Subject: Robot vacuum and mop with a self-emptying station

Hello,

We mould and assemble parts for makers of household appliances, and want a product of our own to keep those halls busy. It is a robot that vacuums and mops, with a station that charges it and empties its dust. French retailers will sell it under their own names, 100,000 sets a year. Packed, a set may cost us 120 euros. What we don't make, we buy from stock.

The robot has to map rooms, also in the dark, and clean them in lanes at 0.25 m/s or more, for 60 minutes a charge. It must pass and turn between furniture 400 mm apart, run under furniture 110 mm off the floor, and cross door sills of 18 mm. It must not fall down stairs, and a steady push of 3 N on its front must make it turn back. It should hold at least 300 ml of dust and 200 ml of water. Rugs with a pile of up to 5 mm must stay dry when it vacuums them after mopping.

The station plugs into a French 230 V, 50 Hz socket and may draw 1,000 W while it empties the robot. It should store at least 2 litres of dust, which the owner throws away without a cloud. With the robot parked and everything shut, the set must stand within 400 mm of width, 600 mm of depth and 500 mm of height. The whole set should weigh no more than 10 kg, so that one person carries it home.

It will live in heated homes, among hair, crumbs, pets and children. EN 60335-1 and EN 60335-2-2 apply. Owners must reach filters, brushes and battery without special tools.

Please send us a design that we can tool up for.

Kind regards,
Product management

**Design reasoning**

**Design decisions**

1. **What the floor asks.** I estimate the robot at 3.0 kg, and water and dust add 0.4 kg, so it weighs 3.4 × 9.81 = 33 N. The hard cases are the sill, the climb into the station, and hair in every bearing. The station's hard case is a blocked duct, for which I allow 20 kPa of suction. On about 0.04 m² of tower lid that is 800 N. Whether lid and bag chamber bear it isn't shown, so their stresses have to be worked out before tooling.

2. **A round body that turns on the spot.** A square front reaches corners better. But at 350 mm wide its corners stand √(175² + 175²) = 247 mm from the centre, so it needs 495 mm to turn, and the brief gives 400. A round body with its two wheels on the cross diameter turns in 353 mm, over its soft front strip. A side brush reaches into the corners instead.

3. **Seeing in the dark.** A camera would save height but needs light. A spinning lidar doesn't. The body is 78 mm high and the turret takes it to 98, under the 110 allowed. The turret's cap slides back 1.5 mm and works a switch if it meets low furniture.

4. **Emptying through the mouth it eats with.** A separate emptying port in the container would need its own door and docking seal. Instead the roller's mouth parks over a foam-sealed port in the ramp. The station sucks the dust back past the roller, and a flap in the container's side lets air in behind it.

5. **A tower behind the robot.** Beside it, a 254 mm tower would make the set over 600 mm wide. Behind it, a recess lets the robot's tail in under the tower's front, which saves about 50 mm of depth. The bag lies on top and the turbine under it, so the motor gets only filtered air. A bag rather than a cyclone lets the owner throw dust away closed in, once its collar gets a shutter.

6. **Driving.** Tyres are 66 mm. Three stages of 46:12 give 56:1, so 4,900 rpm becomes 87 rpm, or 0.30 m/s.
   - The ramp's track rises 9.5 in 91 mm, or 6°. That asks 33 × 0.105 = 3.5 N, or 0.06 N m a wheel, against 0.15 rated.
   - The axle runs in two 685 bearings, which sit mostly inside the rim and so keep the overhang short. The rim laps their boss against hair. How well that and the roller's shut-in ends keep it out is to be tested.
   - The wheel spring pulls about 8 N, 47 mm above the arm's pivot. With the arm's weight, that holds the tyre down with about 7.5 N.

7. **Getting over a sill.** The bumper's lower edge is 21 mm up at the nose. Two 39° prows on the chassis meet the sill and hand it to two skids, so the bumper stays out. When the tyres arrive, the sill already bears the body through the brush deck. Each tyre then lifts only its arm against the spring. But the sill's edge lies 31 mm behind the arm's pivot and the axle 60, so the 7.5 N becomes 7.5 × 60/31 = 15 N there. Over a lever of √(33² − 15²) = 29 mm that asks up to 0.43 N m. The controller's 0.8 A limit, twice the rated current, allows about 0.3, so a sharp-edged sill needs a run-up. To climb without one, the controller raises the limit to 1.2 A for up to a second when a wheel stalls and the bumper is free: 0.15 × 1.2 / 0.4 = 0.45 N m. That barely covers the 0.43, and the brush deck's drag on the sill comes on top. So the climb itself, motor heat and gear teeth are to be tested at 1.2 A before the gear moulds are cut. Grip comes from the tyre's lugs.

8. **One gear family, because of the 120 euros.** Wheels, roller and side brush share module 0.6 gears: 16 gears from five moulds. Brushed motors drive them all. Working power against what the motors draw:

   | Drive | Asks | Motor draws |
   |---|---|---|
   | Wheel | 0.15 N m at 87 rpm: 1.4 W | 5.8 W |
   | Roller | 0.05 N m at 1,200 rpm: 6.3 W | 13 W |
   | Side brush | 0.05 N m at 150 rpm: 0.8 W | 2.9 W |

9. **A mop that leaves the floor.** Turning pads would need a geared drive to each of two spindles. One vibrating plate with a 283 mm wide cloth needs a motor with a small eccentric. A cam lifts it until the cloth is 7 mm up. Two springs push back with 2 × 0.25 N/mm × 16.2 mm = 8 N, and the unit weighs about 2 N. At 4 mm of throw that is 0.04 N m, against 0.07 rated.

10. **A bumper that feels.** It floats 4 mm back and 2.5 mm to each side. V-shaped windows turn a side hit into backward travel. Two springs act through levers of 14 to 32 mm. At full travel they push 2 × 7.25 mm × 0.33 N/mm × 14/32 = 2.1 N.

11. **Balance and energy.** Fan, lidar and mop sit behind the axle. The 0.4 kg battery and a 0.14 kg steel bar sit in front and keep the caster down with a full tank: the centre of mass stays about 6 mm ahead of the axle. That rests on estimated masses, so it has to be checked by weighing. The bar is dead weight that I accept. The pack gives 5.2 Ah, and cleaning draws about 4 A.

**Making at 100,000 sets a year**

- Housings: injection moulded, mostly in ABS, and mostly 2 to 2.5 mm thick in the robot and 3.5 mm in the station. The moulds pull straight where they can, and slides make the side holes. The station's shells are ABS V0, because mains runs inside them.
- Gears: acetal and PA6. Unlike plastics mesh, except between the two acetal cluster gears of each three-stage train.
- Roller sleeve and lid gasket: pressed EPDM. Flat seals and filters: die-cut foam.
- Axles and caster stem: cold headed. Contacts: stamped bronze. Roller core, riser and counterweight: sawn from stock.

**Bought**

- Motors, fan, lidar, turbine, pump, battery and sensors.
- Power supply, mains cord, bearings, pins, screws, magnets, dust bag and pleated filter.

**Leads and hoses**

- Bundles run round the rim, outside the wheel housings, to lidar, fan, pump and mop.
- Slack loops feed wheel arms, brush deck and mop.
- Two silicone hoses join tank, pump and drip pipe.

**Order of assembly**

1. Build wheel arms, brush deck, mop unit, caster and container apart.
2. Fit the drip pipe, mop unit, tail roller, lift drive, pump, cliff sensors and fan to the chassis.
3. Add the other sensors, charging pads, bumper levers, wheel arms, caster, side brush drive and counterweight.
4. Screw on the main board, fit the brush deck, and plug the leads into the board while it lies open.
5. Add container, top shell and bumper. From below, add battery, bottom cover, side brush and cloth.
6. Build the station from the ramp up. Plug turbine, bag switch and cord in through the rear hatch, then shut it. Last come motor filter, bag and lid.

**Service**

- Container, filter, cloth, side brush and roller come out by hand.
- For the battery, the owner pulls off the side brush and unscrews the bottom cover.

**Check against the brief**

The model doesn't have three changes still due: the station's exhaust filter is still glued in behind the hatch, the dust bag's collar has no shutter, and the turbine is rated too high.

| Target | Verdict |
|---|---|
| 120 euros | Not costed. Parts, assembly and packing have to be priced before moulds are ordered. Shared gears, brushed motors and straight-pull moulds serve it |
| Mapping in the dark | To be tested with the software |
| 0.25 m/s | Met at the pack's nominal 14.4 V: 0.30. Near 12 V it falls to about 0.30 × 12 / 14.4 = 0.25, so the end of a charge is to be tested |
| 60 minutes | Met on paper: 5.2 Ah / 4 A = 78 minutes. To be tested on an aged pack |
| 400 mm gap | Met: body and strip turn in 353. The side brush's soft bristles reach further and bend |
| 110 mm height | Met: 98 |
| 18 mm sill | The nose clears it at 21, if the robot meets it nearly square. To be tested: squaring up, grip, the run-up that a sharp edge needs at 0.8 A, and the climb without one at 1.2 A |
| Stairs | Six cliff sensors. With only the four at the front and sides it could back over an edge, so two more sit behind the mop. They see the floor about 139 and 151 mm behind the axle, before the tyres get there. To be tested |
| 3 N push | Springs ask 2.1 N. Friction to be tested |
| 300 ml dust, 200 ml water | Met: about 360 and 240 |
| Dry rugs | Cloth 7 mm up over a 5 mm pile. To be tested, as tyres sink in |
| 230 V, 1,000 W | Just missed: the turbine alone is rated at 1,000 W, and the controller's 5 V × 0.1 A = 0.5 W comes on top. It needs a motor of lower rating, and charging has to pause while it runs. Draw to be tested |
| 2 litres of dust, no cloud | Volume met: 2.5. The cloud isn't prevented yet: the collar's 28 mm hole stays open when the bag comes out, so the bag needs a collar that shuts |
| 400 × 600 × 500 mm | Met: about 360 × 540 × 420 |
| 10 kg | Not shown: 9 kg is the specification, not a sum. The masses of all parts, and of the packing it is carried home in, have to be added up |
| EN 60335 | To be tested. V0 shells, 2.8 mm inlet slots and a bag switch serve it |
| Access without special tools | Met for the robot's filter, brushes and battery and the station's motor filter. Missed for its exhaust filter, which is glued in behind the hatch, near mains parts. Before release it has to come within reach from outside, with the hatch shut. Simply moved outside the louvres, it would let carbon dust from the turbine's brushes reach the station board first. So a closed duct from turbine to filter has to be worked out; airflow is then to be tested |

**Trade-offs I accept**

- Sills over 15 mm have to be met within about 9° of square, or the bumper touches them. So the software squares the robot up to each doorway on its map before it crosses.
- The open tower lid reaches about 640 mm up, so the bag can't be changed under a low shelf.
- Charging at 1 A takes over five hours.
- The owner washes the cloth and fills the tank.

design.py (build123d, millimetres) builds the pieces and their assembly, and ends with product, the parts list, where each made piece names the folder of its shop programs. Its other words: bodies: what moves as one, the first standing still; joins: how the copies of a body hold; joints: a tree, each at 0 in the pose drawn; stops: copies that meet at the end of a range; loops: pins that close a linkage; couples: gears, screws, belts and cables; followers: pushed along until they touch; springs: their two ends; cables: drawn only; order: each copy with the way it comes from, and how far; show: about six seconds of the product at work; along: threaded on before the wire is fixed; bends: pressed aside as the other moves; limbs: a latch, tab or flap that bends as part of its piece; yearly: how many are made in a year; spec: the ratings, loads, sizes and flows of such a product; drives: what moves each axis; tools: tool points with their payload. Part 1 of 5:

FILE: design.py
"""Robot vacuum and mop, parked on the ramp of its self-emptying tower."""
import functools
import math
from collections import defaultdict

from build123d import *


# Robot sizes: origin under its centre, on the plane of its wheels; nose to -y, its left to +x.
# An oblong is (x0, x1, y0, y1, corner radius).
DRAFT = 0.6
WALL = 2
CORNER = WALL / 2  # radius of the inside corners of mouldings
SHUT_OFF = 4  # draft of edges along which a mould's halves shut on each other
FOAM, SQUEEZED = 2, 1.4  # flat gaskets, free and fitted
STRETCH = 0.975  # bore of a rubber tyre or sleeve, over its seat
TILT, PARK_Z = 3, 18  # slope of the ramp, and its height under the wheels
PILOT, CLEAR, BOSS = 2.3, 3.2, 6  # for ST2.9 thread-forming screws
PILOT_S, CLEAR_S, BOSS_S = 1.7, 2.4, 5  # for ST2.2
PILOT_L, CLEAR_L, BOSS_L = 2.8, 3.9, 7.5  # for ST3.5

# Skin
ROBOT_R, RIM_R, GROOVE_R, LID_R = 175, 174, 168.5, 163
SKIRT_Z, TOP_Z, ROBOT_H = 15, 78, 98
SKIN, LIP_Z, RIM_ROUND = 2.2, 75.5, 4
BUMPER_END, SHELL_START, BUMP, BUMP_SIDE = 10, 16, 4, 2.5
CHIN_Z, CHIN_SLOPE, CHIN_Y = 21, 35, 10  # the nose passes over a 20 sill; the cone of its bevel stands CHIN_Y behind the centre
CHIN_FLAT = [(-180, CHIN_Z + 0.3), (-150, 20.2), (-143, SKIRT_Z), (-180, SKIRT_Z)]  # y, z: at the very front the bevel is cut away
ARCH_X, ARCH_R, ARCH_Z = 86, 168.4, 22.5  # the retainer arches over the sill
TAB_W, STRUT_BACK, STRUT_KNEE_Z = 15, 2, 22.2  # its front tabs hang on struts behind the slope of the prows
RETAINER_GATE = (0, -170.4)
STRIP_Z, STRIP_H, STRIP_R, STRIP_END = 26.5, 10, 176.6, -42
TONGUE = (-160, 160, STRIP_Z - 2.5, STRIP_Z + 2.5, 0)  # of the strip, in x and z
WINDOW_Z, WINDOW_W, WINDOW_H = 54, 38, 14
BUTTON_Y, BUTTON_L, BUTTON_W, KEY_PITCH = -113, 44, 18, 22
TURRET_Y, TURRET_R, RING_R, CAP_Z = 112, 39, 45, 87
POST_R, POST_ANGLES = 35.4, (-90, 30, 150)
SEAM_GAP = 0.6
VENT_Y, VENT_Z, VENT_COLUMNS, VENT_ROWS, VENT_PITCH, VENT_D = 42, 33, 8, 7, (5.6, 4.6), 2.2

# Top shell and lid hinge
DECK_Z, DECK_TOP, DECK_R = 71, 73, 166.6
LID_Z, KNUCKLE_R, LID_OPEN, LID_PIN_X = 76, 3.2, 100, RING_R - 2.5
LID_MAGNET, LID_MAGNET_L, LID_MAGNET_GAP = (0, -154), LID_Z - DECK_TOP, 0.6
HINGE_Y, HINGE_Z = TURRET_Y - KNUCKLE_R, TOP_Z - KNUCKLE_R
SHELL_SCREWS = [(s * x, y) for x, y in ((76, -129), (147, 52), (116, 106)) for s in (1, -1)]
SHELL_JOINT_Z = 54
COVER_SCREWS = [(80, 128), (-80, 128)]
LIDAR_SCREWS = [(x, y) for x in (36, -36) for y in (22, -22)]
LIDAR_Z = 64
SPIGOT_D, CAP_TRAVEL, SLIDER_R, SLIDER_Z, SLIDER_T = 4.4, 1.5, 38.2, 69.2, 1.6
RING_SCREW_R, RING_SCREW_ANGLES, TURRET_SWITCH = 42.5, (-90, 55, 125), (0, TURRET_Y + 46, 0)

# Chassis
CHASSIS_R, CHASSIS_Y, CHASSIS_RIM = 166, 4.5, 30
BELLY, POST_Z, UNDER, FLOOR = 10, 14.7, 17.5, 19.5
WELL, WELL_TOP, BRUSH_BAY_END = (-92, 92, -78.5, 68, 3), 50, 8
BAY_X, BAY_Y, BAY_TOP = (94, 150), (-68, 38), 60.5
PIVOT_LUG_X, PIVOT_PIN_X = 97.5, (93, 153)
BLISTER, BLISTER_TOP = (107, 131, -24, 24, 3), 67.5
BATTERY, BATTERY_Y = (135, 38, 38), -100.5
BATTERY_BAY, BATTERY_TOP = (-68.5, 68.5, -120.3, -80.7, 2), 50.3
PLUG_BAY, PLUG_BAY_TOP, BATTERY_PLUG = (60, 86, -116, -93, 2), 40, (77.5, -104.5)
BUMPER_GUIDES = [(s * x, y) for x, y in ((34, -149), (158, 0)) for s in (1, -1)]
BELLY_SCREWS = BUMPER_GUIDES + [(s * x, y) for x, y in ((80, -86), (84, 13.7)) for s in (1, -1)]
BUMPER_BOSS_R, BUMPER_BOSS_ANGLES, BUMPER_BOSS_Z, BUMPER_BOSS_TOP = 170.4, (-175, -146, -102, -78, -34, -5), 25, 32
BOARD, BOARD_Z, BOARD_T, BOARD_CUT = (-84, 84, -150, -80), 57, 1.6, (16, 30)
BOARD_SCREWS = [(s * x, y) for x, y in ((58, -86), (20, -112)) for s in (1, -1)]
SOCKETS = {"left wheel": (79, -91), "left sensors": (79, -110), "left front": (50, -145), "lidar": (44, -85), "mop": (28, -85), "roller": (14, -85), "speaker": (4, -85), "charge": (-6, -85),
           "battery": (-17.5, -88), "lift": (-31, -85), "fan": (-45, -85), "right wheel": (-79, -91), "right sensors": (-79, -110), "side brush": (-62, -128), "right front": (-50, -145), "front eye": (-20, -145), "turret": (69, -85)}
LEVER_Z, LEVER_H, LEVER_TIP, LEVER_SPRING_X, FLAG_X = 32, 4, (66, -156), 48, 62
GATE_Y, SKID_X, SKID_Z, SKID_Y, COVER_FRONT = -139, 22, 2, (-140, -62), -158
PROW_X, PROW_Y, PROW_Z, PROW_SLOPE = (15.9, 18.5), (-167, -155), (21.3, 12.8), 39  # y and z from tip to heel
WEIGHT, WEIGHT_AT, WEIGHT_HOLES = (76, 20, 12), (0, -133.5, 40), [(25, 0), (-25, 0)]
CLIFFS = [(50.5, -146.5, 90), (-50.5, -146.5, 90), (129, -78, 180), (-129, -78, 0), (69, 141, 244), (-95, 129.5, 302)]  # x, y, way of the ear; each looks the other way; the last two sit behind the mop
CARPET, HALL, SPEAKER = (108, -96, 135), (14, 75, 0), (136, 74, 115)
EYES = [(-160, -28, 90), (43.5, 157, 0)]  # wall sensor; docking receiver, in line with the beacon
EYE_Z, EAR, PLUNGER, KEY_TRAVEL, KEY_PLAY = 44, 11, 3.75, 0.3, 0.4
FRONT_EYE_SCREW, FRONT_EYE_PEG, SWITCH_PEG = (0, -154), 8, 4.2
PAD_W, PAD_ANGLE, PAD_R, PAD_Z, PAD_SCREW_R = 24, 10, 175.4, 40, 162  # the pads stand 0.6 proud of the skin

# Gears
MODULE, PINION, WHEEL, IDLER, ROLLER_TEETH, SHIFT, BACKLASH = 0.6, 12, 46, 40, 28, 0.3, 0.1
FACE, STAGE = 4, 4.5  # width of the teeth, step from one plane of gears to the next
MESH = MODULE * (PINION + WHEEL) / 2
GEAR_ROOM, CASE_DEPTH, GEAR_PIN = 15.3, 14, 2
MOTOR_D, MOTOR_L, MOTOR_HOLES, MOTOR_BOSS, SHAFT = 24.4, 31, 17, 6.4, 2  # face of a 370 motor
AXLE, AXLE_HEX, AXLE_HEAD, AXLE_NECK, AXLE_TIP = 5, 8, -19, -15, 4.3
AXLE_END, AXLE_STEP, AXLE_FIT = 4.6, -1.6, 0.004  # knurled, the end stands at 4.85 and passes the bearings, whose seat is k5

# Wheels, as (y, z)
TYRE_D, TYRE_W, TYRE_X, RIM_D, LUGS = 66, 18, 110, 56, 20
ARM_X, ARM_PIVOT, ARM_DROP, ARM_LINE, PIVOT_D, PIVOT_SLOT = 131, (-60, 21), 25, 168, 5, 0.3
HUB = (0, TYRE_D / 2)
ARM_SCREWS = [(19.5, 33), (-42, 19.4), (-63, 46)]
ARM_SHOULDER = (-60, 52.3, 5)  # y, z, r: it frees the drop switch only after 18 of the wheel's 26 of drop
HOOK, ANCHOR_Y, SPRING_X, DROP_SWITCH_Y = (-64, 68), 26, 145.8, -51  # hooked ahead of the pivot, the spring stays clear of the bay's roof through the drop
HOOK_D, ANCHOR_L, HORN_FRONT, HORN_TOP = 2, 3.6, HOOK[0] - 2.5, 70.3

# Caster
CASTER_Y, CASTER_D, CASTER_W, TRAIL, CASTER_WELL, CASTER_ROOF, SOCKET_TOP = -141, 20, 12, 6, 37, 25, 37

# Tail roller, as (y, z): it runs ahead of the mop up the ramp, and stops the robot rearing
TAIL, TAIL_D, TAIL_SCREWS = (159.5, 9.2), 14, [(16, 156), (-16, 156)]

# Roller and its deck
ROLLER, ROLLER_D, ROLLER_X, CORE_D, CORE_WALL, VANES = (-24, 19), 39, (-84, 76), 20, 1.5, 6
VANE_TWIST = 0.64  # degrees a mm
CHAMBER_R, SOLE, GUARD_Z, DECK_X, DECK_PIVOT, DECK_FLOAT, DECK_SINK = 21, 5, 2.2, (-86.5, 77), (-71, 21), 6, 2
DECK_ARM_X, DECK_PIN, DECK_LINE, DECK_CASE_DEPTH = 34, 3, 142, 9.5
DECK_SCREWS = [(ROLLER[0] + s * 25.5, 8.2) for s in (1, -1)]
DECK_COVER_SCREWS, CLUSTER_AT, DECK_PIN_Z = [(-61, 23), (-14.5, 30)], 28.8, -1.4
PORT_X, PORT_Y, FLANGE = (-50, 10), (-16, -4), 28.2  # FLANGE and SLOPE: y + z on the two faces of the seal
LATCH_X, LATCH_Z = (-62, 54), 17

# Side brush
BRUSH, BRUSH_R, BRUSH_TURN, TUFTS = (-106, -102), 78, 157, 3
TUFT_ROOT, TUFT_D, TUFT_GRIP, TUFT_DROOP, TUFT_BEND = (20, 6.4), 2.5, 8, 9, 3.5  # the root as (r, z); free, the tips hang 3 below the floor
BRUSH_CASE_Z, BRUSH_TRAIN = 25, (-50, 10)
BRUSH_SCREWS = [(-4, 21.5), (20, -32.5)]  # from the brush's axis

# Container, air and water
BIN, BIN_STEP, BIN_TOP, SLOPE, DIVIDER_X, BIN_WALL = (-90, 90, -36, 66, 6), 59, 73.5, 40, 16, 1.8
LID_EDGE, BIN_CORNER = DIVIDER_X - 2.3, BIN_WALL / 2
BIN_GATE, GATE_SINK = (-10, 36), 0.8  # a pocket in the chassis takes the stub of the container's sprue
BIN_LATCH_X, LATCH_Y, LATCH_FOOT, LATCH_BEND = (20, 44), -43, 57, 6
DOOR_HINGE, DOOR_LUGS, DOOR_OPEN = (-39.5, 72.5), [(-72, -1), (-8, 1)], 110  # y, z; x of each joint, and the side from which its pin comes
CATCH_X, CATCH_Y, CATCH_Z, CATCH_BEND = (-9.5, 3.5), 63, 60, 6
FILTER = (-84, -18, 30, 64, 3)  # in x and z
BREATHER = (36, 57, 50, 66, 3)  # air inlet for emptying, in y and z
FILLER, FILLER_D, PLUG_TAB, VALVE = (68, 32), 18, 26, (62, 56)
VALVE_D, VALVE_LIP, VALVE_SEAT = 10, 12.4, (1.6, 3)  # the valve's groove grips a seat between these heights over the container's sole
FAN, FAN_Z, FAN_D, FAN_EARS, FAN_EAR_R = (-58, 115), 34, 68, (60, 175, 335), 39
DUCT_Y, DUCT_X, DUCT_SCREWS = 70, (-90, -12), [(-90, 100), (-26, 128)]
PUMP, PUMP_SCREWS, HOSE_SLOT = (83, 113), [(16, -12), (16, 9)], (72, 98, 72, 89, 3)
PIPE_Y, PIPE_D, PIPE_X, DRIPS, PIPE_CLIPS = 48, 4, 74, (-60, -20, 20, 60), (-45, 45)
BARB_D, BARB_BORE = 2, 1.2  # for hose of 1.5 bore
NIPPLE_BODY, NIPPLE_L = 6, 10  # its check valve keeps the tank from draining through the idle pump

MOP_R, MOP_FRONT, MOP_LIFT, CLOTH_T, MOP_Z, CARRIER_Z = 150, 43, 8, 2, 9, 11.2  # the cam lets it 1 further down than the floor does
MOP_POSTS, MOP_POST_TOP = [(112, 76), (-112, 76), (26, 139)], 17
MOP_GUIDES, GUIDE_D, GUIDE_SEAT, GUIDE_BUSH, MOUNT_D = [(0, 80), (0, 140)], 4, 31, (7, 12), 11
GUIDE_TOP = GUIDE_SEAT + WALL + GUIDE_BUSH[1]
TAPES, TAPE, TAPE_T = [(104, 58), (-104, 58), (0, 62), (52, 118), (-52, 118)], (-20, 20, -8, 8, 2), 0.5
SHAKER, SHAKER_Z, SHAKE = (46, 108), 22.5, 1  # 80 g of plate and wet cloth ask 8 N at 3,000 rpm
CAM, CAM_D, SADDLE_X = (110, FLOOR + 5), 15, -14

# Tower: origin on the floor under its middle
TOWER_Y, TOWER_A, TOWER_B, TOWER_CORNER, TOWER_CENTRES = 230, 127, 108.5, 50.5, (69, 51)
TOWER_WALL, TOWER_DRAFT, SEAM_Z, TOWER_TOP, TOWER_H = 3.5, 0.55, 185, 413, 420
NOTCH_W, NOTCH_H = 62, 11
RECESS_Y, RECESS_KNEE, RECESS_SLOPE, RECESS_R = 220, 127, 18, 16
BULGE, BROW, BEACON = (-94, 94, 46, 170, 16), (-80, 92, 104), (4, 80, 111, 124)  # in x and z
NOSE, NOSE_Y, LEAF_X, LEAF_Y, LEAF_SCREW_Z = (-50, 50, 44, 90, 8), 174.4, 34, 181.7, 80  # the nose stops the robot 0.5 past its place
BULKHEAD, CHAMBER_Z, FLANGE_Z, CHAMBER_INSET = 191, 291, 408, 8
TURBINE, RISER, RISER_D = (15, 0), (-80, 28), 36
TOWER_SCREWS = [(108, 12), (-108, 12), (70, 84), (-70, 84), (0, 91)]
HOOD, HOOD_WALL, HOOD_TOP, INLET_Z, HOOD_SCREWS = (-104, -56, 3, 53, 9), 2.5, 385, 355, [(-80, -5), (-74, 61)]
HOOD_FOOT, COLLAR_Z = CHAMBER_Z + TOWER_WALL + SQUEEZED, CHAMBER_Z + TOWER_WALL + 3.5
BAG_RIBS, BAG_RIB_R, BAG_RIB_H = 16, (41.6, 85), 16  # ribs and posts hold the bag off the motor filter, so that all of it breathes
BAG_POSTS, BAG_POST_R, BAG_POST_D = 8, 28, 4
BAG, BAG_CORNERS, BAG_TOP = (HOOD[1] + 7, 108, -90, 90), (15, 48), FLANGE_Z - 5
TOWER_HINGE, TOWER_HINGE_X, TOWER_OPEN, HEEL_Y = (118.5, 413), 28, 103, 109.5
HEM_Z = TOWER_TOP + 1.2
LID_LUG_W, NECK_GAP = 16, 0.5  # the lugs' necks reach into the seam, and bear a hand's 20 N on the open lid
RIB_INSET, RIB_H, RIB_T, RIB_PITCH = 16.5, 12, 2, 28  # under the lid: it dishes 0.9 at 6 kPa, 3 at 20 kPa
DOCK_BOARD, DOCK_BOARD_Z, SUPPLY, CORD = (-52, 42, 16, 76), 43, (72, 38), (30, 62)
HATCH, HATCH_SCREWS, HATCH_SEAT, BUSH_SEAT = (-48, 48, 46, 160, 6), [(x, z) for x in (54, -54) for z in (56, 150)], 109.5, 112.1  # in x and z; seats in y
CLAMP_Y, CLAMP_Z, CLAMP_SCREWS = 94, CORD[1] - 2.4, [(9.6, 0), (-9.6, 0)]
DOCK_BOARD_SCREWS = [(x, y) for x in (DOCK_BOARD[0] + 5, DOCK_BOARD[1] - 5) for y in (DOCK_BOARD[2] + 5, DOCK_BOARD[3] - 5)]
DOCK_SOCKETS = {"mains": (35, 60), "supply in": (35, 46), "turbine": (35, 32), "supply out": (-14, 21), "charge": (-28, 21), "beacon": (-47, 34), "bag": (-47, 48)}
MAGNETS, MAGNET_D, MAGNET_L, MAGNET_LIP = [(55, -100.4), (-55, -100.4)], 5, 6, 0.8
BAG_SWITCH, BAG_LEAD, PANEL_SCREWS, PANEL_LUG_Y = (HOOD[1] + 1.3, 46), (-55, 62), [(60, 56), (-54, 56)], 226

# Ramp
RAMP_W, RAMP_FRONT, RAMP_CORNER, RAMP_TOP, RAMP_SOLE = 168, -170, 112, 36, 0.6
RISER_L, RISER_LEAD, RISER_LEAD_ANGLE, RISER_ROUNDS = CHAMBER_Z - RAMP_TOP - 0.2, 3, 15, (0.3, 2)  # it stands on the ramp
CHEEK = [(RAMP_FRONT - 1, 4), (-80, 13.5), (-53, 14.5), (-44, 19.5), (27, 27), (101, 31), (144, RAMP_TOP), (345, RAMP_TOP)]  # y, z
BASIN_R, TRACK_X, TRACK_RIBS, TRACK_PITCH = 153, (109.5, 150), 7, 9
KERB, KERB_W, KERB_H = [(92, -164), (105, -120, 120), (108.5, -60, 200), (108.5, 24)], 3.5, 2.5  # inner edges of the tracks: they centre the tyres within 1.5
MOUTH, SEAL_W, SEAL_Z, BANK_H = (ROLLER_X[0], ROLLER_X[1] - 1, ROLLER[0] - 15, ROLLER[0] + 15, 2), 5, 0.8, 2  # heights over the wheels' plane
DUCT = [(-62, -42), (0, -42), (0, 90), (-58, 230), (-58, 278), (-102, 278), (-102, 220), (-62, 90)]
DUCT_Z, DUCT_SCREW_Z, DOCK_PORT = 2.8, 4, (-58, -14, -37, -11, 5)  # the duct is 11 high or more
RAMP_SCREWS = [(-72, 6), (10, 6), (-72, 87), (10, 93), (-112, 219), (-48, 232), (-80, 288)]
FEET = [(s * x, y) for x, y in ((140, -76), (140, 90), (40, 316)) for s in (1, -1)]

SIDE = Plane.YZ  # sketches in (y, z), levels in x
BACK = Plane(origin=(0, 0, 0), x_dir=(1, 0, 0), z_dir=(0, -1, 0))  # sketches in (x, z), levels in -y


# ---------------------------------------------------------------- sketches and features
def tan(angle):
    return math.tan(math.radians(angle))


def polar(r, angle, about=(0, 0)):
    return about[0] + r * math.cos(math.radians(angle)), about[1] + r * math.sin(math.radians(angle))


def shifted(points, by):
    return [(x + by[0], y + by[1]) for x, y in points]


def oblong(x0, x1, y0, y1, r=0, grow=0):
    w, h = abs(x1 - x0) + 2 * grow, abs(y1 - y0) + 2 * grow
    with BuildSketch() as sketch, Locations(((x0 + x1) / 2, (y0 + y1) / 2)):
        RectangleRounded(w, h, r + grow) if r and r + grow > 0 else Rectangle(w, h)
    return sketch.face()


def pair(x0, x1, *rest, **more):
    """An oblong and its mirror image."""
    return [oblong(s * x0, s * x1, *rest, **more) for s in (1, -1)]


def disc(d, at=(0, 0)):
    with BuildSketch() as sketch, Locations(tuple(at[:2])):
        Circle(d / 2)
    return sketch.face()


def discs(d, points):
    return [disc(d, p) for p in points]


def outline(*corners):
    """A polygon through (x, y) or (x, y, corner radius)."""
    points = [c[:2] for c in corners]
    turn = sum(a[0] * b[1] - a[1] * b[0] for a, b in zip(points, points[1:] + points[:1]))
    with BuildSketch() as sketch:
        Polygon(*(points if turn > 0 else points[::-1]), align=None)
        for c in corners:
            if len(c) > 2 and c[2] > 0:
                fillet(sketch.vertices().sort_by_distance((*c[:2], 0))[0], c[2])
    return sketch.face()


def hull(*circles, grow=0):
    """A band drawn round circles (x, y, r), which are listed anticlockwise."""
    ring = [(x, y, r + grow) for x, y, r in circles]
    ways = [math.degrees(math.atan2(b[1] - a[1], b[0] - a[0]) - math.acos((a[2] - b[2]) / math.dist(a[:2], b[:2]))) for a, b in zip(ring, ring[1:] + ring[:1])]
    with BuildSketch() as sketch:
        with BuildLine():
            for k, (a, b) in enumerate(zip(ring, ring[1:] + ring[:1])):
                CenterArc(a[:2], a[2], ways[k - 1], (ways[k] - ways[k - 1]) % 360)
                Line(polar(a[2], ways[k], a), polar(b[2], ways[k], b))
        make_face()
    return sketch.face()


def slot(a, b, width):
    return hull((*a, width / 2), (*b, width / 2))


def hexagon(across_flats):
    return outline(*[polar(across_flats / math.sqrt(3), 60 * k) for k in range(6)])


def less(face, *holes):
    with BuildSketch() as sketch:
        add(face)
        add(list(holes), mode=Mode.SUBTRACT)
    return sketch.face()


def common(face, other, r=0):
    with BuildSketch() as sketch:
        add(face)
        add(other, mode=Mode.INTERSECT)
        if r:
            fillet(sketch.edges().filter_by(GeomType.LINE).vertices(), r)
    return sketch.face()


def prisms(sketches, start, end, draft=DRAFT, on=Plane.XY):
    """Sketches extruded from one level to another, narrowing by the draft as they go."""
    base, way = on.offset(start), on.z_dir * math.copysign(1, end - start)
    solids = [Solid.extrude(base * s, way * abs(end - start)) for s in (sketches if isinstance(sketches, list) else [sketches])]
    if not draft:
        return solids
    return [s.draft([f for f in s.faces() if abs(f.normal_at().dot(way)) < 0.5], Plane(base.origin, z_dir=way), draft) for s in solids]


def pad(*sizes, **more):
    add(prisms(*sizes, **more))


def pocket(*sizes, **more):
    cut(prisms(*sizes, **more))


def keep(*sizes, **more):
    add(prisms(*sizes, **more), mode=Mode.INTERSECT)


def rounded(r, sketches, start, end, draft=DRAFT):
    """Upright prisms whose far ends have round edges."""
    return [s.fillet(r, edges_at(s, end)) for s in prisms(sketches, start, end, draft)]


def edges_at(shape, z):
    return shape.edges().filter_by(lambda e: all(abs(p.Z - z) < 1e-3 for p in e.positions((0, 0.3, 1))))


def blend(part, z, sketches, r=CORNER):
    """Rounds the roots of the walls or bosses that rise from these sketches on the level z."""
    rims = [(Pos(0, 0, z) * s).outer_wire() for s in (sketches if isinstance(sketches, list) else [sketches])]
    fillet([e for e in edges_at(part, z) if any(all(rim.distance_to(p) < 0.6 for p in e.positions((0.5, 0, 1))) for rim in rims)], r)


def cut(solids):
    add(solids, mode=Mode.SUBTRACT)


def holes(d, points, start, end, on=Plane.XY):
    pocket(discs(d, points), start, end, 0, on)


def bores(d, points, mouth, floor, on=Plane.XY):
    """Deep cored holes, d across at their mouth."""
    pocket(discs(d, points), mouth, floor, 0.52, on)


def turned(*profile, at=(0, 0)):
    """A profile of (r, z) or (r, z, corner radius), revolved about an upright axis."""
    return Pos(*at) * Rot(0, 0, 90) * Solid.revolve(Plane.XZ * outline(*profile), 360, Axis.Z)


def side_cored(cores):
    """What the mould's slides take out; cores maps each slide's pull to its steel."""
    cut([solid for solids in cores.values() for solid in solids])


@functools.cache
def teeth(count, shift):
    """Involute teeth of 20 degrees; one tooth points along +x."""
    pitch = MODULE * count / 2
    base, tip, root = pitch * math.cos(math.radians(20)), pitch + MODULE * (0.95 + shift), pitch - MODULE * (1.25 - shift)

    def half(r):
        roll = math.acos(min(base / r, 1))
        width = MODULE * (math.pi / 2 + 2 * shift * tan(20)) - BACKLASH / 2
        return math.degrees(width / 2 / pitch + tan(20) - math.radians(20) - math.tan(roll) + roll)

    foot = base if base > root + 0.1 else root
    flank = (foot, (foot + tip) / 2, tip)
    edges = []
    for middle in (360 * k / count for k in range(count)):
        for s in (-1, 1):
            edges.append(Edge.make_three_point_arc(*[polar(r, middle + s * half(r)) for r in flank]))
            if foot > root:
                edges.append(Edge.make_line(*[polar(r, middle + s * half(r)) for r in (root, foot)]))
        edges.append(Edge.make_line(polar(tip, middle - half(tip)), polar(tip, middle + half(tip))))
        edges.append(Edge.make_line(polar(root, middle + half(root)), polar(root, middle + 360 / count - half(root))))
    return Face(Wire(edges))


def ear_of(x, y, way):
    """Where the screw of a sensor stands."""
    return polar(EAR, way, (x, y))


# Shaft centres, from the output back to the motor
ARM_SHAFTS = [polar(k * MESH, ARM_LINE, HUB) for k in range(4)]
BRUSH_SHAFTS = [(0, 0), polar(MESH, BRUSH_TRAIN[0]), polar(MESH, BRUSH_TRAIN[1]), (0, 0)]
IDLER_AT, IDLER_MESH = MODULE * (IDLER + ROLLER_TEETH) / 2, MODULE * (IDLER + PINION) / 2
IDLER_LINE = DECK_LINE - math.degrees(math.acos((IDLER_AT ** 2 + CLUSTER_AT ** 2 - IDLER_MESH ** 2) / (2 * IDLER_AT * CLUSTER_AT)))
DECK_SHAFTS = [ROLLER, polar(IDLER_AT, IDLER_LINE, ROLLER), *[polar(r, DECK_LINE, ROLLER) for r in (CLUSTER_AT, CLUSTER_AT + MESH)]]
TURRET_POSTS = [polar(POST_R, a) for a in POST_ANGLES]
RING_SCREWS = [polar(RING_SCREW_R, a) for a in RING_SCREW_ANGLES]
PAD_TURNS = [Rot(0, 0, -s * PAD_ANGLE) for s in (1, -1)]
PAD_SCREWS = [polar(PAD_SCREW_R, 90 - s * PAD_ANGLE) for s in (1, -1)]
LEAF_SCREWS = [(s * LEAF_X, LEAF_SCREW_Z) for s in (1, -1)]
BUMPER_BOSSES = [polar(BUMPER_BOSS_R, a) for a in BUMPER_BOSS_ANGLES]
FAN_SCREWS = [polar(FAN_EAR_R, a) for a in FAN_EARS]
GATES = [(s * (FLAG_X - 0.5), GATE_Y, 90) for s in (1, -1)]
DROP_SWITCHES = [(s * 135, DROP_SWITCH_Y, 90 + s * 90) for s in (1, -1)]
SADDLE_SCREWS = [(SADDLE_X, CAM[0] + s * 12) for s in (1, -1)]
FLOOR_SCREWS = [ear_of(*s) for s in (*CLIFFS, *GATES, CARPET, HALL, SPEAKER)] + DUCT_SCREWS + SADDLE_SCREWS + shifted(PUMP_SCREWS, PUMP)
CAPSULE_FEET = [polar(49, a) for a in (30, 150, 270)]
CAPSULE_EARS = [polar(66, a) for a in (45, 135, 225, 315)]
FILTER_POSTS = [polar(BAG_POST_R, 360 * (k + 0.5) / BAG_POSTS) for k in range(BAG_POSTS)]


def motor_screws(at, line):
    return [polar(MOTOR_HOLES / 2, line + s * 90, at) for s in (1, -1)]


def saddle(at, d, foot):
    """A bearing seat in (y, z) that opens downward to the level foot."""
    y, z = at
    flare = (z - foot) * tan(1)
    with BuildSketch() as sketch:
        with BuildLine():
            ThreePointArc((y + d / 2, z), (y, z + d / 2), (y - d / 2, z))
            Polyline((y - d / 2, z), (y - d / 2 - flare, foot), (y + d / 2 + flare, foot), (y + d / 2, z))
        make_face()
    return sketch.face()


# ---------------------------------------------------------------- the robot's skin
def skin_r(z):
    return ROBOT_R - (ROBOT_R - RIM_R) * (z - SKIRT_Z) / (TOP_Z - SKIRT_Z)


def drum(inset):
    """All that lies further in than inset under the robot's flank."""
    return turned((0, 0), (skin_r(0) - inset, 0), (skin_r(90) - inset, 90), (0, 90))


def flank():
    """The wall and rounded rim that bumper and top shell share."""
    return turned((ROBOT_R - SKIN, SKIRT_Z), (ROBOT_R, SKIRT_Z), (RIM_R, TOP_Z, RIM_ROUND), (GROOVE_R + 0.3, TOP_Z), (GROOVE_R, LIP_Z), (skin_r(LIP_Z) - SKIN, LIP_Z))


def chin(rise=0):
    """All that lies over the bevel under the nose."""
    r = lambda z: ROBOT_R + CHIN_Y + (z - rise - CHIN_Z) / tan(CHIN_SLOPE)
    return turned((0, BELLY), (r(BELLY), BELLY), (r(30), 30), (r(30), 90), (0, 90), at=(0, CHIN_Y))


def prow_slope(z, back=0):
    """The point (y, z) on the slope that a sill slides down, or so far behind it."""
    return PROW_Y[0] + back + (PROW_Z[0] - z) / tan(PROW_SLOPE), z


STRUT_REAR = STRUT_BACK + SKIN / math.sin(math.radians(PROW_SLOPE))


def window_shape(grow=0):
    reach = (WINDOW_W - WINDOW_H) / 2
    return slot((-reach, WINDOW_Z), (reach, WINDOW_Z), WINDOW_H + 2 * grow)


def bumper_cores():
    with BuildPart() as groove:
        pad(oblong(*TONGUE), 60, 260, 0, BACK)
        cut(drum(1))
    with BuildPart() as over_bosses:
        pad([oblong(x - 4.5, x + 4.5, y - 4.5, 80) for x, y in BUMPER_BOSSES], BUMPER_BOSS_TOP, LIP_Z, 0)
        keep(hull((0, 0, RIM_R - SKIN - 0.3), (0, 90, RIM_R - SKIN - 0.3)), 0, 90, 0)
    eye = slot((EYES[0][1] - 3, EYE_Z + 5), (EYES[0][1] + 3, EYE_Z + 5), 8)  # wall sensor
    window = prisms(window_shape(), 168, 174, -1, BACK) + prisms(window_shape(), 172.8, 175, -40, BACK) + prisms(window_shape(3), 175, 260, 0, BACK)
    return {"-Y": [groove.part, *window], "+Y": over_bosses.solids(), "-X": prisms(eye, -166, -260, -1, SIDE)}


def make_bumper(cored=True):
    with BuildPart() as bumper:
        add(flank())
        pocket(oblong(-200, 200, BUMPER_END, 200), SKIRT_Z, 90, -DRAFT)
        add(chin(), mode=Mode.INTERSECT)
        pocket(outline(*CHIN_FLAT), -ROBOT_R, ROBOT_R, 0, SIDE)
        with BuildPart():  # bosses for the retainer
            pad([slot(p, polar(ROBOT_R, a), BOSS_S) for p, a in zip(BUMPER_BOSSES, BUMPER_BOSS_ANGLES)], BUMPER_BOSS_Z, LIP_Z, -0.5)
            add(drum(1), mode=Mode.INTERSECT)
        holes(PILOT_S, BUMPER_BOSSES, SKIRT_Z, BUMPER_BOSS_TOP - 1)
        if cored:
            side_cored(bumper_cores())
    return bumper.part


def make_bumper_strip():
    with BuildPart() as strip:
        low, high = STRIP_Z - STRIP_H / 2, STRIP_Z + STRIP_H / 2
        pad(disc(2 * STRIP_R), low - 1, high + 1, 0)
        cut(drum(0))
        keep(slot((-190, STRIP_Z), (STRIP_END - STRIP_H / 2, STRIP_Z), STRIP_H), -190, 190, 0, SIDE)
        with BuildPart():
            pad(oblong(*TONGUE), 60, 190, 0, BACK)
            add(drum(-0.5), mode=Mode.INTERSECT)
            cut(drum(1))
    return strip.part


def make_front_window():
    with BuildPart() as window:
        pad(window_shape(2.5), 165, 180, 0, BACK)  # flange
        add(drum(SKIN), mode=Mode.INTERSECT)
        pad(window_shape(-0.05), 165, 180, 0, BACK)
        add(drum(1.2), mode=Mode.INTERSECT)
        cut(drum(SKIN + 1.2))
    return window.part


def guide_window(x, y):
    """The bumper floats on its posts backward, sideways and in yaw. The V turns a side hit into backward travel, and the springs centre it again."""
    corners = [(0, 0), (-BUMP_SIDE, -BUMP_SIDE), (-BUMP_SIDE, -BUMP), (BUMP_SIDE, -BUMP), (BUMP_SIDE, -BUMP_SIDE)]
    return hull(*[(*p, BOSS / 2 + 0.1) for p in shifted(corners, (x, y))])


def make_bumper_retainer():
    top = SKIRT_Z + WALL
    seats = lambda width: [slot(p, polar(ROBOT_R, a), width) for p, a in zip(BUMPER_BOSSES, BUMPER_BOSS_ANGLES)]
    with BuildPart() as retainer:
        pad(disc(2 * ROBOT_R + 30), top, BUMPER_BOSS_Z, 0)
        cut(chin(2.4))
        pad(less(disc(2 * ROBOT_R), disc(2 * 164.5)), SKIRT_Z, top, 0)
        pad(pair(150.6, 170, -11, 7, 2), SKIRT_Z, top, 0)
        pad(seats(7.4), BUMPER_BOSS_Z, top, -DRAFT)
        with BuildPart():  # arch
            pad(oblong(-ARCH_X, ARCH_X, -ROBOT_R, -100, grow=2.5), SKIRT_Z, BUMPER_BOSS_Z, SHUT_OFF)
            pocket(disc(2 * ARCH_R), SKIRT_Z, BUMPER_BOSS_Z, -DRAFT)
        add(chin(), mode=Mode.INTERSECT)
        pocket(oblong(-ARCH_X, ARCH_X, -200, -100), SKIRT_Z, ARCH_Z, SHUT_OFF)
        with BuildPart():  # front tabs on their struts
            pad([oblong(x - TAB_W / 2, x + TAB_W / 2, -180, y + 6, 4) for x, y in BUMPER_GUIDES[:2]], BUMPER_BOSS_Z, SKIRT_Z)
            knee = prow_slope(STRUT_KNEE_Z, STRUT_REAR)
            keep(outline((-ROBOT_R, ARCH_Z), prow_slope(ARCH_Z, STRUT_BACK), prow_slope(SKIRT_Z, STRUT_BACK), (-100, SKIRT_Z), (-100, top), prow_slope(top, STRUT_REAR),
                         knee, (knee[0] - 0.2, BUMPER_BOSS_Z), (-ROBOT_R, BUMPER_BOSS_Z)), -ARCH_X, ARCH_X, 0, SIDE)
        keep(common(disc(2 * (ROBOT_R - SKIN - 0.25)), oblong(-200, 200, -200, BUMPER_END - 1)), SKIRT_Z, BUMPER_BOSS_Z)
        pocket(seats(4.8), SKIRT_Z, BUMPER_BOSS_Z - WALL)  # the screw heads lie sunk
        pocket([guide_window(*p) for p in BUMPER_GUIDES] + pair(140, 156, -67.5, -55, 2) + pair(45, 59.5, -155, -140, 1), SKIRT_Z, top + 1, 0)
        holes(CLEAR_S, BUMPER_BOSSES, SKIRT_Z, BUMPER_BOSS_Z)
    return retainer.part


def button_shape(grow=0, y=BUTTON_Y):
    reach = (BUTTON_L - BUTTON_W) / 2
    return slot((0, y - reach), (0, y + reach), BUTTON_W + 2 * grow)


def top_shell_cores():
    field = [(VENT_Y + i * VENT_PITCH[0], VENT_Z + (j + (i + 1) % 2 / 2) * VENT_PITCH[1]) for i in range(VENT_COLUMNS) for j in range(VENT_ROWS - (i + 1) % 2)]
    plate = oblong(VENT_Y - 4, VENT_Y + VENT_COLUMNS * VENT_PITCH[0], VENT_Z - 4, VENT_Z + VENT_ROWS * VENT_PITCH[1])
    cores = {}
    for pull, s in (("+X", 1), ("-X", -1)):  # loudspeaker on the left; exhaust on the right
        pins = [prisms(disc(VENT_D, p), s * (math.sqrt(170 ** 2 - p[0] ** 2)), s * 174, 0, SIDE)[0] for p in field]
        cores[pull] = pins + prisms(plate, s * 173, s * 260, 0, SIDE)
    cores["+Y"] = prisms(slot((EYES[1][0] - 5, EYE_Z + 5), (EYES[1][0] + 5, EYE_Z + 5), 8), -162, -260, -1, BACK)  # docking receiver
    return cores


def post_ways(y=0):
    """Slots in which the turret cap slides back; the front one opens into the lidar's hole."""
    return [slot((a, y + b + 0.1), (a, y + b + (CAP_TRAVEL - 0.1 if b > 0 else 6)), SPIGOT_D + 0.3) for a, b in TURRET_POSTS]


def make_top_shell(cored=True):
    lidar_screws, ring_screws = shifted(LIDAR_SCREWS, (0, TURRET_Y)), shifted(RING_SCREWS, (0, TURRET_Y))
    with BuildPart() as shell:
        add(flank())
        add(turned((160, DECK_Z), (RIM_R - 1, DECK_Z), (RIM_R - 1, LIP_Z), (GROOVE_R, LIP_Z), (GROOVE_R - 0.3, DECK_TOP), (160, DECK_TOP)))
        pocket(oblong(-200, 200, -200, SHELL_START), SKIRT_Z, 90, -DRAFT)
        pad(disc(2 * DECK_R), DECK_Z, DECK_TOP, 0)
        with BuildPart():  # aprons close the gaps at the bumper's ends
            add(turned((167.1, FLOOR), (168.5, FLOOR), (169.1, DECK_Z), (169, DECK_Z + 1), (164, DECK_Z + 1), (164, DECK_Z), (166.5, DECK_Z)))
            keep(pair(150, 190, -4, SHELL_START + 6), DECK_Z + 1, FLOOR)
        # troughs under the lid's hinge
        pad(pair(RING_R, 124.5, HINGE_Y - 10.5, HINGE_Y + 5.5), DECK_Z, DECK_Z - 1.5, 0)
        pocket(pair(RING_R, 123, HINGE_Y - 9, HINGE_Y + 4), DECK_TOP, DECK_Z + 0.2, 0)
        # a sprung tongue holds each hinge pin with 25 N, and lets it out forward if the lid is forced past its stop
        for s in (1, -1):
            pocket(less(oblong(s * 34, s * (RING_R + 1.2), HINGE_Y - 15, HINGE_Y + 3), oblong(s * 35.2, s * (RING_R - 0.1), HINGE_Y - 16, HINGE_Y + 1.6)), DECK_Z - 1.5, DECK_TOP, -1)
            pad(outline((HINGE_Y - 3, DECK_TOP), (HINGE_Y - 2.1, DECK_TOP + 1), (HINGE_Y - 1.5, DECK_TOP + 1), (HINGE_Y - 0.6, DECK_TOP)), s * LID_PIN_X, s * (RING_R - 0.3), 0, SIDE)
        pad(discs(BOSS + 1, SHELL_SCREWS), DECK_Z, SHELL_JOINT_Z)
        bores(PILOT, SHELL_SCREWS, SHELL_JOINT_Z, DECK_Z)
        pad(discs(BOSS, lidar_screws), DECK_Z, LIDAR_Z)
        holes(PILOT, lidar_screws, LIDAR_Z, DECK_TOP)
        pad(discs(BOSS_S + 3.5, COVER_SCREWS), DECK_Z, DECK_Z - WALL, 0)
        holes(BOSS_S + 0.3, COVER_SCREWS, DECK_Z, DECK_TOP)
        pad(discs(BOSS_S, ring_screws), DECK_Z, DECK_Z - 1, 0)
        holes(CLEAR_S, COVER_SCREWS + ring_screws, DECK_Z - WALL, DECK_TOP)
        pad(disc(4.2, ear_of(*TURRET_SWITCH)), DECK_TOP, LIP_Z, 0)
        holes(PILOT_S, [TURRET_SWITCH, ear_of(*TURRET_SWITCH)], DECK_Z, LIP_Z)
        pad(disc(MAGNET_D + 3.5, LID_MAGNET), DECK_Z, DECK_Z - 2.8, 0)
        holes(MAGNET_D + 0.2, [LID_MAGNET], DECK_TOP - LID_MAGNET_L - LID_MAGNET_GAP, DECK_TOP)
        pocket(oblong(*BIN[:3], BIN[3] + 1.2, BIN[4], grow=0.4), DECK_Z + 0.7, DECK_TOP, -40)  # leads the container in
        (x0, x1), hinge_y = BIN_LATCH_X, DOOR_HINGE[0]
        notches = [oblong(x0 - 1, x1 + 1, LATCH_Y - 0.3, 0), oblong(x0 + 4, x1 - 4, LATCH_Y - 15, 0, 7)]  # for latch and finger
        notches += [oblong(x - s * 5, x + s * 7.2, hinge_y - 3.3, 0, grow=1) for x, s in DOOR_LUGS]
        pocket([oblong(*BIN[:3], BIN[3] + 1.2, BIN[4], grow=0.4), disc(64, (0, TURRET_Y)), button_shape(0.2)] + notches + post_ways(TURRET_Y), DECK_Z, DECK_TOP, 0)
        pocket([t * oblong(-PAD_W / 2, PAD_W / 2, 160, 190, grow=0.15) for t in PAD_TURNS], PAD_Z + 1, SKIRT_Z, -SHUT_OFF)  # charging pads
        if cored:
            side_cored(top_shell_cores())
    return shell.part


def top_disc():
    """The skirted disc from which lid and rear cover are cut."""
    hem = DECK_TOP
    return turned((0, LID_Z), (LID_R - 2.1, LID_Z), (LID_R - 2, hem), (LID_R, hem), (LID_R - 0.1, TOP_Z, 1.2), (0, TOP_Z))


def make_top_lid():
    hinge = (HINGE_Y, HINGE_Z)
    with BuildPart() as lid:
        add(top_disc())
        keep(outline((-170, 60), (TURRET_Y, 60), (TURRET_Y, TOP_Z, KNUCKLE_R), (-170, TOP_Z)), -170, 170, 0, SIDE)
        for s in (1, -1):  # knuckles and their pins
            pad(outline((HINGE_Y - 2.4, LID_Z), (HINGE_Y - 2.3, HINGE_Z - 2.3, 2), (HINGE_Y + 2.3, HINGE_Z - 2.3, 2), (HINGE_Y + 2.4, LID_Z)), s * RING_R, s * (RING_R + 4), 0, SIDE)
        pad(less(disc(MAGNET_D + 2.4, LID_MAGNET), disc(MAGNET_D + 0.2, LID_MAGNET)), LID_Z, LID_Z - 2, 0)
        pocket(oblong(-20, 20, -170, LID_MAGNET[1] - 4.5), DECK_TOP, LID_Z - 0.2, 0)  # a gap in the hem to lift it by
        pocket([disc(2 * RING_R + 1.6, (0, TURRET_Y)), button_shape(0.5)], 60, 90, 0)
        for s in (1, -1):
            pad(disc(3, hinge), s * (RING_R + 1), s * LID_PIN_X, 0, SIDE)
    return lid.part


def make_rear_cover():
    with BuildPart() as cover:
        add(top_disc())
        pocket([oblong(-170, 170, -170, TURRET_Y + SEAM_GAP), disc(2 * RING_R + 1.6, (0, TURRET_Y))], 60, 90, 0)
        pad(discs(BOSS_S, COVER_SCREWS), LID_Z, DECK_Z)
        pad(pair(RING_R + 2, 110, TURRET_Y + 1.4, TURRET_Y + 2.6), LID_Z, DECK_TOP)  # ribs that bear the open lid
        holes(PILOT_S, COVER_SCREWS, DECK_Z, LID_Z + 0.3)
    return cover.part


def make_turret_ring():
    with BuildPart() as ring:
        add(turned((32, DECK_TOP), (RING_R, DECK_TOP), (RING_R - 0.1, TOP_Z, 0.8), (TURRET_R + 1, TOP_Z), (TURRET_R, TOP_Z - 1.5), (32.1, TOP_Z - 1.5)))
        for s in (1, -1):  # seats of the lid's pins
            back, roof, mouth = 1.65 - KNUCKLE_R, HINGE_Z + 1.65, -KNUCKLE_R - 3
            pocket(outline((back + 0.1, DECK_TOP), (back, roof, 1.5), (mouth - 1, roof), (mouth - 1, DECK_TOP)), s * (LID_PIN_X - 0.2), s * (RING_R + 1), 0, SIDE)
            pocket(oblong(s * (LID_PIN_X - 0.5), s * (RING_R + 1), -20, mouth), DECK_TOP, TOP_Z, -DRAFT)
        pocket(post_ways(), DECK_TOP, TOP_Z, -DRAFT)
        holes(PILOT_S, RING_SCREWS, DECK_TOP, TOP_Z - 1)
    return ring.part


def make_turret_cap():
    with BuildPart() as cap:
        add(turned((0, ROBOT_H - WALL), (TURRET_R - 2.6, ROBOT_H - WALL, CORNER), (TURRET_R - WALL, CAP_Z), (TURRET_R, CAP_Z), (TURRET_R - 0.7, ROBOT_H, 3), (0, ROBOT_H)))
        pad([slot(polar(1, a - 90, p), polar(1, a + 90, p), BOSS_S) for p, a in zip(TURRET_POSTS, POST_ANGLES)], ROBOT_H - WALL, TOP_Z - 1.5)
        pad(discs(SPIGOT_D, TURRET_POSTS), TOP_Z - 1.5, SLIDER_Z + SLIDER_T)
        bores(PILOT_S, TURRET_POSTS, SLIDER_Z + SLIDER_T, CAP_Z)
    return cap.part


def make_turret_slider():
    """Holds the cap from under the deck; its finger works the turret switch when the cap meets low furniture."""
    with BuildPart() as slider:
        pad(less(disc(2 * SLIDER_R), disc(65.6)), SLIDER_Z, SLIDER_Z + SLIDER_T, 0)
        pad(oblong(-3.5, 3.5, SLIDER_R - 2.2, SLIDER_R - 0.2), SLIDER_Z, SLIDER_Z - 4.5)
        holes(CLEAR_S, TURRET_POSTS, SLIDER_Z, DECK_Z)
    return slider.part


KEYS = [(0, BUTTON_Y + s * KEY_PITCH / 2) for s in (1, -1)]
KEY_TOP = BOARD_Z + BOARD_T + 5


def make_button():
    with BuildPart() as button:
        pad(button_shape(), DECK_Z - KEY_PLAY, TOP_Z + 0.3)
        fillet(button.edges().group_by(Axis.Z)[-1], 0.6)
        pad(button_shape(2), DECK_Z - 1.6, DECK_Z - KEY_PLAY, 0)  # flange and stems
        cut(rounded(0.8, button_shape(-1.6), DECK_Z - 1.6, TOP_Z - 1.3))
        pad(discs(3, KEYS), TOP_Z - 1.3, KEY_TOP)
    return button.part


# ---------------------------------------------------------------- chassis
def swung(point, pivot, angle):
    """A point after a turn about the pivot."""
    dx, dy = point[0] - pivot[0], point[1] - pivot[1]
    return polar(math.hypot(dx, dy), math.degrees(math.atan2(dy, dx)) + angle, pivot)


HOOK_BACK = [(HOOK[0] + 8, 56), (HOOK[0] + 2.5, HORN_TOP)]  # the edge of the arm's horn that stops the drop
HORN_STOP = swung(HOOK_BACK[1], ARM_PIVOT, -ARM_DROP)
HORN_ROOT = swung(HOOK_BACK[0], ARM_PIVOT, -ARM_DROP)
SLOT_END = HORN_ROOT[0] + (HORN_STOP[0] - HORN_ROOT[0]) * (BAY_TOP + WALL - HORN_ROOT[1]) / (HORN_STOP[1] - HORN_ROOT[1])
SPRING_SEAT_Y = BATTERY_BAY[2] - WALL - 0.2


def cliff_windows(reach=0):
    return [Pos(x, y) * Rot(0, 0, turn) * oblong(-4.2 - reach, 4.2, -6.2, 6.2, 1) for x, y, turn in CLIFFS]

def make_chassis():
    bay, caster = (*BAY_X, *BAY_Y, 3), (0, CASTER_Y)
    roof, pivots, eye_posts = BAY_TOP + WALL, BUMPER_GUIDES[:2], [p for e in EYES for p in (ear_of(*e), e[:2])]
    with BuildPart() as chassis:
        add(turned((0, UNDER), (CHASSIS_R, UNDER), (CHASSIS_R - 0.2, CHASSIS_RIM), (CHASSIS_R - 2, CHASSIS_RIM), (CHASSIS_R - 2.2, FLOOR, CORNER), (0, FLOOR), at=(0, CHASSIS_Y)))
        pocket(oblong(-134, -79, -160, -96), FLOOR, CHASSIS_RIM, -DRAFT)  # room for the side brush's gear case
        swept = lambda r: [oblong(x - BUMP_SIDE, x + BUMP_SIDE, y, y + BUMP, 0.1, r) for x, y in BUMPER_BOSSES if abs(x) > 100]  # room for the bumper's bosses
        pocket(swept(7.5) + pair(30, 60, -160, -141), FLOOR, CHASSIS_RIM, -DRAFT)
        pad(discs(7.6, [shifted(BRUSH_SCREWS, BRUSH)[1], EYES[0]]), UNDER, FLOOR, 0)
        # housings
        well, bays, blisters = oblong(*WELL, grow=2.4), pair(BAY_X[0] - 1, *bay[1:], grow=WALL), pair(*BLISTER, grow=WALL)
        battery_bay, guides, posts = oblong(*BATTERY_BAY, grow=WALL), discs(MOUNT_D + 4, MOP_GUIDES), discs(11.5, SHELL_SCREWS)
        with BuildPart() as housings:
            pad(disc(2 * ROBOT_R), UNDER, FLOOR, 0)
            pad(well, UNDER, WELL_TOP)
            pad(bays, UNDER, CHASSIS_RIM)
            add(rounded(CORNER + WALL, battery_bay, UNDER, BATTERY_TOP + WALL))
            pad(guides, FLOOR, GUIDE_TOP)
            pad(posts, FLOOR, SHELL_JOINT_Z)
            blend(housings, FLOOR, [well, *bays, battery_bay, *guides, *posts])
            keep(disc(2 * CHASSIS_R - 1, (0, CHASSIS_Y)), UNDER, roof, 0)
        pocket(swept(3.9), UNDER, FLOOR, 0)
        with BuildPart(mode=Mode.SUBTRACT):  # room for the retainer's struts
            pad([oblong(x - TAB_W / 2, x + TAB_W / 2, -ROBOT_R, y, grow=BUMP_SIDE + 0.3) for x, y in pivots], UNDER, CHASSIS_RIM, -DRAFT)
            foot, knee = (prow_slope(z, STRUT_REAR + BUMP + 0.3) for z in (UNDER, FLOOR - 0.8))
            keep(outline((-ROBOT_R, UNDER), foot, knee, (knee[0] + 0.2, CHASSIS_RIM), (-ROBOT_R, CHASSIS_RIM)), -ARCH_X, ARCH_X, 0, SIDE)
        with BuildPart():  # two prows lift the nose over a sill and hand it on to the skids, so that the bumper stays out
            pad(pair(*PROW_X, *PROW_Y), PROW_Z[0] + 0.5, PROW_Z[1])
            keep(outline(prow_slope(ARCH_Z), prow_slope(BELLY), (CASTER_Y, BELLY), (CASTER_Y, ARCH_Z)), -ARCH_X, ARCH_X, 0, SIDE)
        add(rounded(CORNER + WALL, bays, UNDER, roof))
        add(rounded(CORNER + WALL, blisters, roof, BLISTER_TOP + WALL))
        blend(chassis, roof, blisters)
        pad(oblong(*PLUG_BAY, grow=WALL), UNDER, PLUG_BAY_TOP + WALL)
        with BuildPart() as dome:
            socket = disc(8.5, caster)
            pad(disc(CASTER_WELL + 2 * WALL, caster), UNDER, CASTER_ROOF + WALL)
            pad(socket, CASTER_ROOF, SOCKET_TOP)
            blend(dome, CASTER_ROOF + WALL, socket)
        pad(pair(151, 155.5, ARM_PIVOT[0] - 5, ARM_PIVOT[0] + 5), UNDER, ARM_PIVOT[1] + 5)
        pocket(discs(MOUNT_D - 0.1, MOP_GUIDES), GUIDE_TOP, GUIDE_SEAT + WALL)
        # well for the container, open below over the brush deck
        pocket(oblong(*WELL), UNDER, DECK_Z, -DRAFT)
        with BuildPart() as shelf:
            pad(oblong(*WELL, grow=1), UNDER, FLOOR + WALL, 0)
            pocket(oblong(*WELL), UNDER, DECK_Z, -DRAFT)
            pad(oblong(*WELL, grow=1), UNDER, FLOOR, 0)
            blend(shelf, FLOOR, oblong(*WELL))
            keep(oblong(-100, 100, BRUSH_BAY_END, 100), UNDER, DECK_Z, 0)
        pocket(disc(11, BIN_GATE), FLOOR, FLOOR - GATE_SINK, 45)
        pocket(oblong(DUCT_X[0] - 1, DUCT_X[1] + 1, WELL[3] - 4, WELL[3] + 4), FLOOR, DECK_Z, -DRAFT)
        pad(pair(DECK_ARM_X - 4, DECK_ARM_X + 5.5, WELL[2] - 1, DECK_PIVOT[0] + 15), UNDER, 28, SHUT_OFF)
        float_z = DECK_PIVOT[1] + 3 + 15 * tan(DECK_FLOAT)
        pocket(pair(DECK_ARM_X - 1.8, DECK_ARM_X + 1.8, DECK_PIVOT[0] - 5, -50), UNDER, float_z)
        # seats of the bumper springs, anchors of the wheel springs, backs of the charging pads
        pad(pair(LEVER_SPRING_X - 5, LEVER_SPRING_X + 5, SPRING_SEAT_Y - 2, SPRING_SEAT_Y + 1), FLOOR, LEVER_Z + 6)
        pocket(pair(LEVER_SPRING_X - 3.1, LEVER_SPRING_X + 3.1, SPRING_SEAT_Y - 4, SPRING_SEAT_Y), LEVER_Z - 1.1, LEVER_Z + 7, -DRAFT)
        pad(pair(SPRING_X - 1.5, SPRING_X + 1.5, ANCHOR_Y, ANCHOR_Y + ANCHOR_L, 0.8), roof, DECK_Z - 0.3)  # the top shell keeps the hooks on
        pad([t * oblong(x - 1, x + 1, 169, PAD_R - 0.35) for t in PAD_TURNS for x in (-8, 0, 8)], UNDER, PAD_Z - 1.5)
        # screw bosses: places, root, top
        standing = [(shifted(BRUSH_SCREWS, BRUSH), UNDER, BRUSH_CASE_Z + 3), (shifted(FAN_SCREWS, FAN), FLOOR, FAN_Z), (eye_posts, FLOOR, EYE_Z),
                    (PAD_SCREWS, FLOOR, PAD_Z), (BOARD_SCREWS, BATTERY_TOP + 1, BOARD_Z), (shifted([(0, 0), (FRONT_EYE_PEG, 0)], FRONT_EYE_SCREW), CASTER_ROOF + WALL, WINDOW_Z - 6),
                    (shifted(WEIGHT_HOLES, WEIGHT_AT), FLOOR, WEIGHT_AT[2])]
        add([b for places, root, top in standing for b in prisms(discs(BOSS, places), top, max(root, FLOOR), -DRAFT)])
        pad(discs(BOSS_S, TAIL_SCREWS) + discs(BOSS, BELLY_SCREWS[2:]), FLOOR, FLOOR + 3.5)  # the last two also locate the container
        pad(discs(8.5, pivots), FLOOR, LEVER_Z)
        pad(discs(BOSS, pivots), LEVER_Z, LEVER_Z + LEVER_H + 0.2, 0)
        pad(discs(BOSS, BELLY_SCREWS) + discs(BOSS_S, FLOOR_SCREWS), UNDER, POST_Z, 0)
        pad(discs(BOSS_S, DUCT_SCREWS), FLOOR, FLOOR + SQUEEZED, 0)
        jaw = [(2.05, UNDER), (2.9, UNDER), (2.75, 12.6), (2.2, 12.6), (1.6, 13.5), (1.6, 13.85), (2.02, 13.85)]  # clips for the drip pipe
        add([j for x in PIPE_CLIPS for s in (1, -1) for j in prisms(outline(*[(PIPE_Y + s * y, z) for y, z in jaw]), x - 2.5, x + 2.5, 0, SIDE)])
        # bays, open downward
        with BuildPart(mode=Mode.SUBTRACT):  # the inner wall steps in to bear the arm's pivot pin
            add(rounded(CORNER, pair(*bay), UNDER, BAY_TOP))
            pocket(pair(BAY_X[0] - 1, PIVOT_LUG_X, BAY_Y[0] - 1, ARM_PIVOT[0] + 4.4), UNDER, BAY_TOP, -DRAFT)
        pocket(pair(WELL[1] - 3, PIVOT_LUG_X - 1.4, BAY_Y[0] + 0.5, ARM_PIVOT[0] + 3), roof, ARM_PIVOT[1] + 5)
        cut(rounded(CORNER, pair(*BLISTER), BAY_TOP, BLISTER_TOP))
        cut(rounded(CORNER, oblong(*BATTERY_BAY), UNDER, BATTERY_TOP))
        cut(rounded(CORNER, oblong(*PLUG_BAY), UNDER, PLUG_BAY_TOP))
        cut(rounded(CORNER, disc(CASTER_WELL, caster), UNDER, CASTER_ROOF))
        pocket(discs(10.4, MOP_GUIDES), UNDER, GUIDE_SEAT)
        pocket(discs(7.5, SHELL_SCREWS), UNDER, SHELL_JOINT_Z - WALL)
        pad(pair(ARM_X + 3, ARM_X + 13, -1, 1), BAY_TOP, HUB[1] + GEAR_ROOM + WALL + 0.6)  # the arms rest on these ribs
        switch_screws = [ear_of(*s) for s in DROP_SWITCHES]
        pad(discs(BOSS, switch_screws), BAY_TOP, BAY_TOP - 3, 0)
        for s in (1, -1):
            pocket(saddle(ARM_PIVOT, PIVOT_D + 0.2, UNDER), s * 91, s * (PIVOT_PIN_X[1] + 0.5), 0, SIDE)
            pocket(saddle(DECK_PIVOT, DECK_PIN + 0.2, UNDER), s * DECK_ARM_X, s * (DECK_ARM_X + 7), 0, SIDE)
        pocket([oblong(x - 3, x + 3, PIPE_Y - 2.05, PIPE_Y + 2.05) for x in PIPE_CLIPS], UNDER, FLOOR, -2)
        # holes and windows
        for places, root, top in standing:
            pilot, depth = (PILOT_S, 6) if places in (eye_posts, BOARD_SCREWS) else (PILOT, 16)
            holes(pilot, places, max(root, top - depth), top)
            if top - depth > root:  # tall bosses are cored from below too
                bores(CLEAR, places, root - WALL, top - depth - 1.5)
        holes(PILOT, BELLY_SCREWS, POST_Z, LEVER_Z + 6)
        holes(PILOT_S, FLOOR_SCREWS, POST_Z, FLOOR + SQUEEZED)
        holes(PILOT_S, [*TAIL_SCREWS, *GATES, HALL, SPEAKER], UNDER, FLOOR + 3.5)
        holes(PILOT_S, switch_screws + [polar(SWITCH_PEG, s[2], s) for s in DROP_SWITCHES], BAY_TOP - 3, roof)
        holes(CLEAR, SHELL_SCREWS, UNDER, SHELL_JOINT_Z)
        holes(GUIDE_D + 0.2, [caster], UNDER, SOCKET_TOP)
        holes(GUIDE_D + 2, MOP_GUIDES, GUIDE_SEAT, GUIDE_TOP)
        pocket(pair(SPRING_X - 2.2, SPRING_X + 2, HORN_FRONT - 0.8, SLOT_END), BAY_TOP - CORNER, roof, 0)
        pocket(pair(97, 103, -38, -8, 2) + discs(4, DROP_SWITCHES), BAY_TOP, roof, 0)
        pocket(Pos(*BATTERY_PLUG) * oblong(-4.6, 4.6, -7.6, 7.6), PLUG_BAY_TOP, PLUG_BAY_TOP + WALL, 0)  # battery socket
        windows = cliff_windows() + discs(14, MOP_POSTS)
        pocket(windows + [disc(14.4, CARPET), disc(39, SHAKER), disc(12, BRUSH), disc(6, VALVE), oblong(*HOSE_SLOT), oblong(-4.5, 11, CAM[0] - 12, CAM[0] + 12, 2)], UNDER, FLOOR, 0)
    return chassis.part
